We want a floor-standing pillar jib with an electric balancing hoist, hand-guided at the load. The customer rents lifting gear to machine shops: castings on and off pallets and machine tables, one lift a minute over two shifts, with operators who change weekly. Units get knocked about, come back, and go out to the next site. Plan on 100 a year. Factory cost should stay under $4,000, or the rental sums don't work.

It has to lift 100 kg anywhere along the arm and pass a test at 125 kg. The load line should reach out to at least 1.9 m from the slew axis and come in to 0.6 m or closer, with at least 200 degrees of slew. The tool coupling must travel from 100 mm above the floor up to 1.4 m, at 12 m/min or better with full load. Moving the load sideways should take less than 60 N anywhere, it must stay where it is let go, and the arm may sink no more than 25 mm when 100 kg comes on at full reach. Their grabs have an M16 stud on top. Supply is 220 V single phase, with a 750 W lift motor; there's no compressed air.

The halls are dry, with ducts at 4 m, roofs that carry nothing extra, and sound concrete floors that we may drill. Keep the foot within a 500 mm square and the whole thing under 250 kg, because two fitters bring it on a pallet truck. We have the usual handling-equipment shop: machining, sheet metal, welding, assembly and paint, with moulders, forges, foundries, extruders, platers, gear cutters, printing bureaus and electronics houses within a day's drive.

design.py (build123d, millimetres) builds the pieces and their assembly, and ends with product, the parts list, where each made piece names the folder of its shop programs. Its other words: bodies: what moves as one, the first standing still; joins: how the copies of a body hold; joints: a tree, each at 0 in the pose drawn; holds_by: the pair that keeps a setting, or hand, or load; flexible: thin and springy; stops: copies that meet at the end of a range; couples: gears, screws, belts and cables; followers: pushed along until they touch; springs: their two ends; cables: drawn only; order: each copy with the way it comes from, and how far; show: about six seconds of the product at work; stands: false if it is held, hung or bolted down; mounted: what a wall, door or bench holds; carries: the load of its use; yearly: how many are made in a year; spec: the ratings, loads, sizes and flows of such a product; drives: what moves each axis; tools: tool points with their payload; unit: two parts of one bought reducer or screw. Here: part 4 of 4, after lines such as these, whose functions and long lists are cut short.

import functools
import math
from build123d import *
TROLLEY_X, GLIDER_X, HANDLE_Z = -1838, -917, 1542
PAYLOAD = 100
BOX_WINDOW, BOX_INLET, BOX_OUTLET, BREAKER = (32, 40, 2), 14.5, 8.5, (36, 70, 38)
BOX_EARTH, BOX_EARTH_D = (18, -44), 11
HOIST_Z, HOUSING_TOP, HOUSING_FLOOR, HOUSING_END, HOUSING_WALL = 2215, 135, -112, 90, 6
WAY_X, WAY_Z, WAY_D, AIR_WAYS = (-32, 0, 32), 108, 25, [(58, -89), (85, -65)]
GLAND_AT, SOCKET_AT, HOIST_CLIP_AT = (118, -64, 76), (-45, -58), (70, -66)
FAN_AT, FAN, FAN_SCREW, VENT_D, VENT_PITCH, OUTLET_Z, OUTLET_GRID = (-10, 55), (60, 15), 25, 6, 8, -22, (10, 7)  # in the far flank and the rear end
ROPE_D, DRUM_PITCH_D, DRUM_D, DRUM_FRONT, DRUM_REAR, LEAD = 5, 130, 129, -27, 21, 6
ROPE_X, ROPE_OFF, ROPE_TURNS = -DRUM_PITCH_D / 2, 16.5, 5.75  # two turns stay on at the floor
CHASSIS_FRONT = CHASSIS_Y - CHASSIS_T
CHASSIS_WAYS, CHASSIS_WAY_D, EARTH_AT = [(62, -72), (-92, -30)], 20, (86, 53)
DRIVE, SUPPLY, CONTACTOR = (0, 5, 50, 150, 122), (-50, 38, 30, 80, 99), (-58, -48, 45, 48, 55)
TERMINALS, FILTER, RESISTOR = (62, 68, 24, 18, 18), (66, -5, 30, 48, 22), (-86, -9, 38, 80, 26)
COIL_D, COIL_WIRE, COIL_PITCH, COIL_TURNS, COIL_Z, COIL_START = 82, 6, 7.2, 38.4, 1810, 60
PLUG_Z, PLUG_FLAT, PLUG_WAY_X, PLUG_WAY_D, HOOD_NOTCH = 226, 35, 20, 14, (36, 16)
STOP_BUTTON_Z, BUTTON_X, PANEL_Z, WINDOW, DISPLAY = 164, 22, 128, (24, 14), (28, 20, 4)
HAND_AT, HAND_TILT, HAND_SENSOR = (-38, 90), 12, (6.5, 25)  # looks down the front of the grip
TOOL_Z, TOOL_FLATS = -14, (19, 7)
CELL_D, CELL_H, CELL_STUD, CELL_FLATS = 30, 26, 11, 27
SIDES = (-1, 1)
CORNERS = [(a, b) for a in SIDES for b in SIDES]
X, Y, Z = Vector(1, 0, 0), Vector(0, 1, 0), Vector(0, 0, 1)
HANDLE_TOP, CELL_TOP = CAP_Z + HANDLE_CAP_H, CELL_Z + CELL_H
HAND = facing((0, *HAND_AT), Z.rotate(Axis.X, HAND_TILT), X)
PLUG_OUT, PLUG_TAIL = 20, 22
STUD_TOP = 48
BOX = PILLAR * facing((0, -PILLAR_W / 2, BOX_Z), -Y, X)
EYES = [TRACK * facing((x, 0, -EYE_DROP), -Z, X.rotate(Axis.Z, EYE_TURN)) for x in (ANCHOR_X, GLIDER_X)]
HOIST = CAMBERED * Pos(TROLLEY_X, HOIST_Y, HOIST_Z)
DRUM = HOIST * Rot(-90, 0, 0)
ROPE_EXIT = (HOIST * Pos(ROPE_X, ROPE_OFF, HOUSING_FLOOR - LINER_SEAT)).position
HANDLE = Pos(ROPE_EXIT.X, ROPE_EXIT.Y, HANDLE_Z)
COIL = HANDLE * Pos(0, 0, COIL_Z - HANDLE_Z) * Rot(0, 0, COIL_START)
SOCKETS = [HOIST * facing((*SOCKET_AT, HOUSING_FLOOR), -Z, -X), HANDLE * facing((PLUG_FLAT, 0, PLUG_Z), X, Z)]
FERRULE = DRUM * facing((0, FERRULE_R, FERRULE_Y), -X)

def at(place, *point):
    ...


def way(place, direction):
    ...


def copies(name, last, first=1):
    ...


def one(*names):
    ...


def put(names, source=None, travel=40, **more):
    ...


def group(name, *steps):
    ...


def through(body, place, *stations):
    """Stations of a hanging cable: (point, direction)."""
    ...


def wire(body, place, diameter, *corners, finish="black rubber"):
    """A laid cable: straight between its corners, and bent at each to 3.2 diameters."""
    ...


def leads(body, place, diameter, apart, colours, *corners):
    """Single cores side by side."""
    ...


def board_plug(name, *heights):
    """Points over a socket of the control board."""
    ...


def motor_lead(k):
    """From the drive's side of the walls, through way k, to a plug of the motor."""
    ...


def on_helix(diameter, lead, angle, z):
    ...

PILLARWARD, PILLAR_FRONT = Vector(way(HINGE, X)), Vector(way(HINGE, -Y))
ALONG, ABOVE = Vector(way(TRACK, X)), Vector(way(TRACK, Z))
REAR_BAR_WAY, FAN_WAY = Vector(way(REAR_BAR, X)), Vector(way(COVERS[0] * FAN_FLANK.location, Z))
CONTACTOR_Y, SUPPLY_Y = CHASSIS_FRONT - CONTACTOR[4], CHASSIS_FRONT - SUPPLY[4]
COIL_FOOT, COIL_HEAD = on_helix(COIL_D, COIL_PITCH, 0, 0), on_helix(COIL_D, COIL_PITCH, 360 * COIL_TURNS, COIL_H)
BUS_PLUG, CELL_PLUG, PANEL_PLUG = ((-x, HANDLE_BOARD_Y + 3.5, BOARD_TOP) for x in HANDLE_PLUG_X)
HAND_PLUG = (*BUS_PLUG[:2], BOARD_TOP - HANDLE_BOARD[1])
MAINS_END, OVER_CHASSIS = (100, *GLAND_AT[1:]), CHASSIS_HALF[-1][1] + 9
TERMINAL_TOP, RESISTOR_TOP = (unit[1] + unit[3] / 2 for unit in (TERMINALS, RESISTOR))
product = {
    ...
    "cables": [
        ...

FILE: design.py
        {"d": ROPE_D, "finish": "steel", "through": [
            *through("trolley", HOIST, ((ROPE_X, ROPE_OFF, 0), -Z)), *through("trolley", Pos(ROPE_EXIT), ((0, 0, 0), -Z)),
            *through("handle", HANDLE, ((0, 0, HANDLE_TOP + STUD_TOP), -Z))]},
        {"d": ROPE_D, "finish": "steel", "through": [
            *through("drum", DRUM, *[on_helix(DRUM_PITCH_D, -LEAD, 180 + a, ROPE_OFF - LEAD * a / 360) for a in range(0, round(360 * ROPE_TURNS), 30)]),
            *through("drum", FERRULE, ((0, 0, 0), Z))]},
        wire("frame", BOX, 2, (0, BOX_EARTH[1] + 4.2, BOX_INLET), (BOX_EARTH[0], BOX_EARTH[1] + 4.2, BOX_INLET), (BOX_EARTH[0], BOX_EARTH[1] + 4.2, 1), finish="green plastic"),  # earth
        {"d": COIL_WIRE, "finish": "#3a3d3c plastic", "through": [
            *through("trolley", COIL, COIL_HEAD), *through("trolley", SOCKETS[0], ((PLUG_TAIL, 0, PLUG_OUT), -X))]},
        wire("handle", Pos(), COIL_WIRE, *[at(SOCKETS[1], up, 0, PLUG_OUT) for up in (PLUG_TAIL, COIL_Z - HANDLE_Z - PLUG_Z)],
             at(COIL, COIL_D / 2, -COIL_WIRE, 0), at(COIL, *COIL_FOOT[0]), finish="#3a3d3c plastic"),
        *leads("trolley", HOIST, 2.8, (2.2, 2.2, 2.2), ("brown", "blue"), MAINS_END, (70, *MAINS_END[1:]), (70, MAINS_END[1], OVER_CHASSIS), (70, -92, OVER_CHASSIS), (70, -92, TERMINAL_TOP)),
        wire("trolley", HOIST, 2.8, MAINS_END, (74, -60, 80), (74, -60, OVER_CHASSIS + 4), (74, -104, OVER_CHASSIS + 4), (74, -104, 80), (EARTH_AT[0], -104, EARTH_AT[1] + 4),
             (EARTH_AT[0], CHASSIS_FRONT - 1, EARTH_AT[1] + 4), finish="green plastic"),  # earth
        wire("trolley", HOIST, 5, (55, -92, TERMINAL_TOP), (55, -92, OVER_CHASSIS), (55, -59, OVER_CHASSIS), (55, -59, FILTER[1] + FILTER[3] / 2)),  # terminals to filter
        wire("trolley", HOIST, 5, (FILTER[0], -58, FILTER[1] - FILTER[3] / 2), (FILTER[0], -58, -48), (-30, -58, -48), (-92, -58, -32), (-92, -96, -32), (-90, -124, -55),
             (-90, -154, -55), (-58, -154, -30), (-58, CONTACTOR_Y, -30)),  # filter to contactor, clear of the fan
        wire("trolley", HOIST, 5, (-48, CONTACTOR_Y, -62), (-48, -160, -62), (-25, -160, -62)),  # contactor to drive
        wire("trolley", HOIST, 3, (-70, CONTACTOR_Y, -34), (-70, -194, -34), (-55, -194, 10), (-55, SUPPLY_Y, 10)),  # mains to supply
        wire("trolley", HOIST, 4, (-45, SUPPLY_Y, 25), (-45, -216, 25), *board_plug("supply", 124, 0), finish="red plastic"),
        wire("trolley", HOIST, 4, *board_plug("contactor", 0, 122), (-45, -214, -45), (-45, CONTACTOR_Y, -45), finish="blue plastic"),
        *[wire("trolley", HOIST, 4, *board_plug(name, 0, 50), (DRIVE[2] / 2, *board_plug(name, 50)[0][1:]), finish="grey plastic") for name in ("drive", "interlock")],
        wire("trolley", HOIST, 4, (*SOCKET_AT, HOUSING_FLOOR + 14), (*SOCKET_AT, -83), (40, -58, -83), (60, -58, -75), (60, -124, -75), *board_plug("handle", 32, 0), finish="grey plastic"),
        *leads("trolley", HOIST, 1.5, (1.2, 0, 1.2), ("yellow", "yellow"), (23, -66, -23), (64, -66, -69), (64, -120, -69), *board_plug("limit", 28, 0)),
        wire("trolley", HOIST, 3, (-78, 55, RESISTOR_TOP), (-78, 55, 70), (-28, 55, 101), (-28, -110, 101), (-8, -110, 101), (-8, -110, 80), finish="white plastic"),  # braking resistor
        wire("trolley", HOIST, 2.5, (-94, 55, RESISTOR_TOP), (-94, 55, 70), (-36, 55, 101), (-36, -125, 101), (73, -125, 95), *board_plug("heat", 33, 0), finish="yellow plastic"),  # its cut-out
        *leads("trolley", HOIST, 1.3, (1.2, 0, 1.2), ("red", "black"), (-100, -150, FAN_AT[0] + FAN[0] / 2 - 0.6), (-100, -150, 45), (-68, -150, 90), (62, -150, 90), *board_plug("fan", 58, 0)),
        wire("trolley", HOIST, 7, (-12, -170, 80), (-12, -170, WAY_Z), *motor_lead(0), finish="orange plastic"),  # motor
        wire("trolley", HOIST, 6, (6, -135, 80), (6, -135, WAY_Z), *motor_lead(1), finish="green plastic"),  # encoder
        wire("trolley", HOIST, 4, *board_plug("brake", 0, 45), (WAY_X[2], -137, WAY_Z), *motor_lead(2)),
        *leads("handle", HANDLE, 1.2, (0, 1.3, 0), ("red", "black", "yellow", "white"), (22, 3, PLUG_Z - 6), (22, 3, 193), (31, 3, 184), (31, 3, 174), (*BUS_PLUG[:2], 166), BUS_PLUG),
        *leads("handle", HANDLE, 1.2, (0, 1.2, 0.8), ("red", "red", "grey", "grey"), (22, -3, PLUG_Z - 5), (22, -3, 193), (31, -3, 184), (31, -3, 172), (24, -36, STOP_BUTTON_Z), (7.5, -36, STOP_BUTTON_Z)),
        wire("handle", HANDLE, 1.5, at(HAND, 0, 0, HAND_SENSOR[1]), at(HAND, 0, 0, HAND_SENSOR[1] + 6), (25, -30, 118), (37, 0, 110), (26, HAND_PLUG[1], 103), (*HAND_PLUG[:2], 103), HAND_PLUG),
        wire("handle", HANDLE, 2, (0, CELL_D / 2, 199), (0, 26.5, 199), (0, 26.5, 178), (*CELL_PLUG[:2], 168), CELL_PLUG),
        wire("handle", HANDLE, 2, (-10, -49, 138), (-10, -49, 146), (-34, -20, 152), (-34, 20, 162), (*PANEL_PLUG[:2], 163), PANEL_PLUG, finish="grey plastic"),  # display
        *[core for s in SIDES for core in leads("handle", HANDLE, 1, (1.2, 0, 0), ("blue", "black"), (s * BUTTON_X, -38, PANEL_Z), (s * BUTTON_X, -31, PANEL_Z), (s * 37, -15, 135),
                                                (s * 30, 22, 172), (*PANEL_PLUG[:2], 172), PANEL_PLUG)],
    ],
    "order": [
        group("pillar", put("Base plate-1"), put("Pillar-1", Z), put(copies("Foot gusset", 8), Z, 200), put("Pillar cap-1", Z)),
        put("@pillar"), put(copies("Anchor stud", 8), Z, 60), put(copies("Anchor washer", 8), Z), put(copies("Anchor nut", 8), Z),
        group("bracket", put("Bracket plate-1"), put(one("Lower plate", "Upper plate"), -PILLARWARD), put(copies("Pivot rib", 4), -PILLARWARD, 180),
              put(copies("Bracket dowel", 2), PILLARWARD)),
        put("@bracket", -PILLARWARD), put(copies("Clamp plate", 2), PILLARWARD), put(copies("Clamp washer", 4), -PILLARWARD), put(copies("Clamp bolt", 4), -PILLARWARD, 200),
        group("swing", put("Pivot tube-1"), put(one("Saddle", "Tie lug"), -X), put("Root plate-1", -ALONG), put(copies("Arm gusset", 2), -ALONG), put("Pivot bush-1", -Z, 60), put("Pivot bush-2", Z, 60),
              put(copies("Grease nipple", 2), Y)),
        group("drag", put("Friction disc-1"), put("Friction lining-1", -Z)),
        put("@swing", -X, 150), put("@drag", -PILLARWARD, 100), put(copies("Drag spring", 3), Z),
        group("pin", put("Pivot pin-1"), put("Pin flange-1", Z)),
        put("@pin", Z, 650), put(copies("Drag screw", 3), Z), put("Pin collar-1", -Z), put("Collar pin-1", -PILLARWARD, 70),
        group("slew stop", put("Stop plate-1"), put("Stop bar-1", -Y), put("Bar rib-1", -ABOVE), put("Bar end-1", ALONG), put("Slew bumper-1", ALONG)),
        group("rear stop", put("Counter plate-1"), put("Rear stop bar-1", Y), put("Bar end-2", REAR_BAR_WAY), put("Slew bumper-2", REAR_BAR_WAY)),
        group("inner buffer", put("Buffer block-2"), put("Buffer-2", -ALONG)),
        group("track", put("Track-1"), put("@inner buffer", ALONG, 400), put(copies("Block screw", 4, 3), ABOVE, 60), *[put(spacer, ALONG, 250) for spacer in copies("Stop spacer", 2)],
              put("Nut bar-1", ALONG, 260), put("@slew stop", -Y), put("@rear stop", Y), put(copies("Stop bolt", 4), Y, 110), put("Cable anchor-1", ALONG, 200), put("Anchor sleeve-1", -ABOVE),
              put("Eye bolt-1", -ABOVE, 70), put("Eye bush-1", way(EYES[0], X), 20), put("Slot spacer-1", -ALONG, 380), put("Tie cheek-1", -Y),
              put("Tie spacer-1", ABOVE), put("Tie cheek-2", Y), put(copies("Tie bolt", 2), -Y, 120), put(copies("Tie nut", 2), Y)),

        put("@track", -ALONG, 250), put(copies("Saddle washer", 4), ABOVE, 220), put(copies("Saddle bolt", 4), ABOVE, 220),
        group("glider", put("Cable glider-1"), put("Eye bolt-2", -ABOVE, 70), put("Eye bush-2", way(EYES[1], X), 20)),
        put("@glider", -ALONG, 1400),
        *[group(f"wheel {k}", put(f"Trolley wheel-{k}"), put([f"Wheel outer ring-{k}", f"Wheel inner ring-{k}"], b * Y), put(f"Wheel circlip-{k}", b * Y, 10))
          for k, (_, b) in enumerate(CORNERS, 1)],
        group("trolley", put("Trolley web-1"), put(copies("Roller shim", 2), ABOVE, 80), *[put([f"Roller inner ring-{k}", f"Roller outer ring-{k}"], ABOVE, 80) for k in (1, 2)],
              put(copies("Roller screw", 2), ABOVE, 80), put(copies("Trolley axle", 2), Y, 70), put("Pad spring-1", ABOVE), put("Drag pad-1", ABOVE),
              *[step for k, (a, b) in enumerate(CORNERS, 1) for step in (put(f"Wheel spacer-{k}", b * Y), put(f"@wheel {k}", b * Y), put(f"Axle clip-{k}", -ALONG, 6))]),
        put("@trolley", -ALONG, 560),
        group("outer buffer", put("Buffer block-1"), put("Buffer-1", ALONG)),
        put("@outer buffer", -ALONG, 130), put(copies("Block screw", 2), ABOVE, 60), put("Stop peg-1", -ALONG), put("Peg screw-1", ABOVE, 70),
        put("End spacer-2", -ALONG, 100), put("End spacer-1", -ALONG, 70), put("End cap-1", -ALONG, 100), put(copies("End bolt", 2), -Y, 100), put(copies("End nut", 2), Y),
        group("drum", put("Rope drum-1"), put("Rope ferrule-1", -ABOVE), put("Rope keeper-1", -ABOVE), put("Keeper screw, thread lock-1", -ABOVE)),
        group("reducer", put(one("Reducer case", "Reducer output", "Reducer input")), put("Drum key-1", ALONG)),
        group("guide", put("Rope guide-1"), put("Rope liner-1", ABOVE)),
        group("electrics", put("Chassis-1"), put(copies("Grommet", 2), -Y), put("Mains filter-1", Y), put(copies("Unit screw", 10, 9), Y),
              put(one("Servo drive", "Power supply", "Contactor", "Mains terminals", "Earth lug"), -Y), put([*copies("Unit screw", 8), "Earth screw-1"], -Y, 140), put(copies("Board post", 4), -Y, 140),
              put("Control board-1", -Y, 140), put(copies("Board screw", 4), -Y, 140)),
        group("front cover", put("Front cover-1"), put("Fan-1", -FAN_WAY), put(copies("Fan screw", 4), FAN_WAY)),
        group("hoist", put("Hoist housing-1"), put(copies("Cable sleeve", 5), -Y, 130), put("Braking resistor-1", Y, 80), put(copies("Resistor screw", 2), Y, 80), put("@reducer", Y, 110),
              put(copies("Reducer screw", 4), Y, 140), put(one("Motor stator", "Motor rotor"), Y, 50), put(copies("Motor screw", 4), Y, 150), put("@drum", -Y, 130), put("Drum washer-1", -Y, 90),
              put("Drum bolt-1", -Y, 100), put("Limit coupling-1", -Y, 90), put("Drum bell-1", -Y, 130), put(copies("Bell screw", 4), -Y, 80), put(one("Limit switch", "Limit shaft"), -Y, 80),
              put(copies("Limit screw", 2), -Y, 80), put("@guide", -ABOVE), put(copies("Guide screw", 2), -ABOVE), put("Rope hatch-1", -ALONG), put(copies("Hatch screw", 4), -ALONG),
              put("Coil socket-1", -ABOVE), put("Mains gland-1", ALONG), put(copies("Chassis post", 3), -Y, 60), put("@electrics", -Y, 60), put(copies("Chassis screw", 3), -Y, 140),
              put("@front cover", -Y, 130), put(copies("Cover screw", 4), -Y, 180), put("Rear cover-1", Y, 210), put(copies("Cover screw", 8, 5), Y, 230), put(copies("Hanger", 2), ABOVE),
              put(copies("Hanger screw", 4), ABOVE, 90), put("Cable clip-3", ABOVE), put(copies("Clip screw", 10, 9), ABOVE)),
        put("@hoist", -ABOVE, 80), put(copies("Hanger pin", 2), -Y, 50), put(copies("Hanger clip", 2), -ALONG, 20),
        group("swivel", put("Swivel cup-1"), put(one("Thrust housing washer", "Thrust shaft washer"), Z), put("Load shaft-1", Z, 200), put("Swivel lid-1", Z)),
        group("hood", put("Handle hood-1"), put(copies("Hood insert", 4), -Z), put("Stop button-1", -Y), put("Stop button ring-1", Y, 30)),
        group("band", put("Handle band-1"), put("Display-1", Y, 20), put(copies("Mode button", 2), -Y), put(copies("Mode button ring", 2), Y, 20), put("Handle board-1", Z, 45)),
        group("grip", put("Grip-1"), put("Grip magnet-1", Y), put("Grip pin-1", -Y)),
        group("stem", put("Grip cap-1"), put("Grip stem-1", Z, 160), put("Stem bush-1", -Z), put("Stem bush-2", Z)),
        group("bowl", put("Grip guide-1"), put("@grip", Z, 140), put("Grip washer-2", -Z, 130), put("Grip spring-1", -Z, 130), put("Grip washer-1", -Z, 130), put("Grip ring-1", -Z, 130),
              put("Handle bowl-1", -Z, 130), put("Hand sensor-1", way(HAND, -Z), 30), put("@stem", Z, 150), put(copies("Grip screw", 4), -Z, 70)),
        group("handle", put("Handle cap-1"), put("Load cell-1", -Z), put("@swivel", -Z), put("Coil socket-2", X), put("@hood", -Z, 220), put(copies("Hood screw", 4), -Z, 60), put("@band", -Z, 170),
              put("@bowl", -Z, 170), put(copies("Shell screw", 4), -Z, 70)),
        put("Coil plug-1", -ABOVE), put("Coiled cable-1", -Z, 300), put("Rope stud-1", -Z, 100), put("@handle", -Z), put("Coil plug-2", X),
        put(one("Breaker box", "Inlet gland", "Outlet gland", "Breaker"), PILLAR_FRONT), put(copies("Box screw", 2), PILLAR_FRONT, 60),
        put("Pillar earth lug-1", PILLAR_FRONT, 60), put("Pillar earth screw-1", PILLAR_FRONT, 60), put(one("Breaker lid", "Breaker flap"), PILLAR_FRONT),
        put([*copies("Cable clip", 2), *copies("Conduit clip", 2)], PILLAR_FRONT), put(copies("Clip screw", 8), PILLAR_FRONT),
    ],
    "show": [
        {"move": {"grip": 3}, "seconds": 0.2},
        {"move": {"drum": 950}, "seconds": 1.4},
        {"move": {"grip": -3}, "seconds": 0.2},
        {"move": {"drum": 350}, "seconds": 1},
        {"move": {"grip": 0, "slew": -100, "travel": 820, "swivel": 90}, "seconds": 2},
        {"move": {"grip": 3, "drum": 800}, "seconds": 0.9},
        {"move": {"grip": 0, "drum": 0, "slew": 0, "travel": 0, "swivel": 0}, "seconds": 2},
    ],
    "carries": [{"on": ["Load shaft-1"], "newtons": 9.81 * PAYLOAD}],
    "stands": False,
    "mounted": ["Base plate-1", *copies("Anchor stud", 8)],
    "spec": {"grams": 200000, "volts": 220, "watts": 750, "mates": [["Load shaft-1", "M16"]],
             "loads": [{"on": "Load shaft-1", "newtons": 1.25 * 9.81 * PAYLOAD, "way": [0, 0, -1], "at": at(HANDLE, 0, 0, TOOL_Z)}]},
}
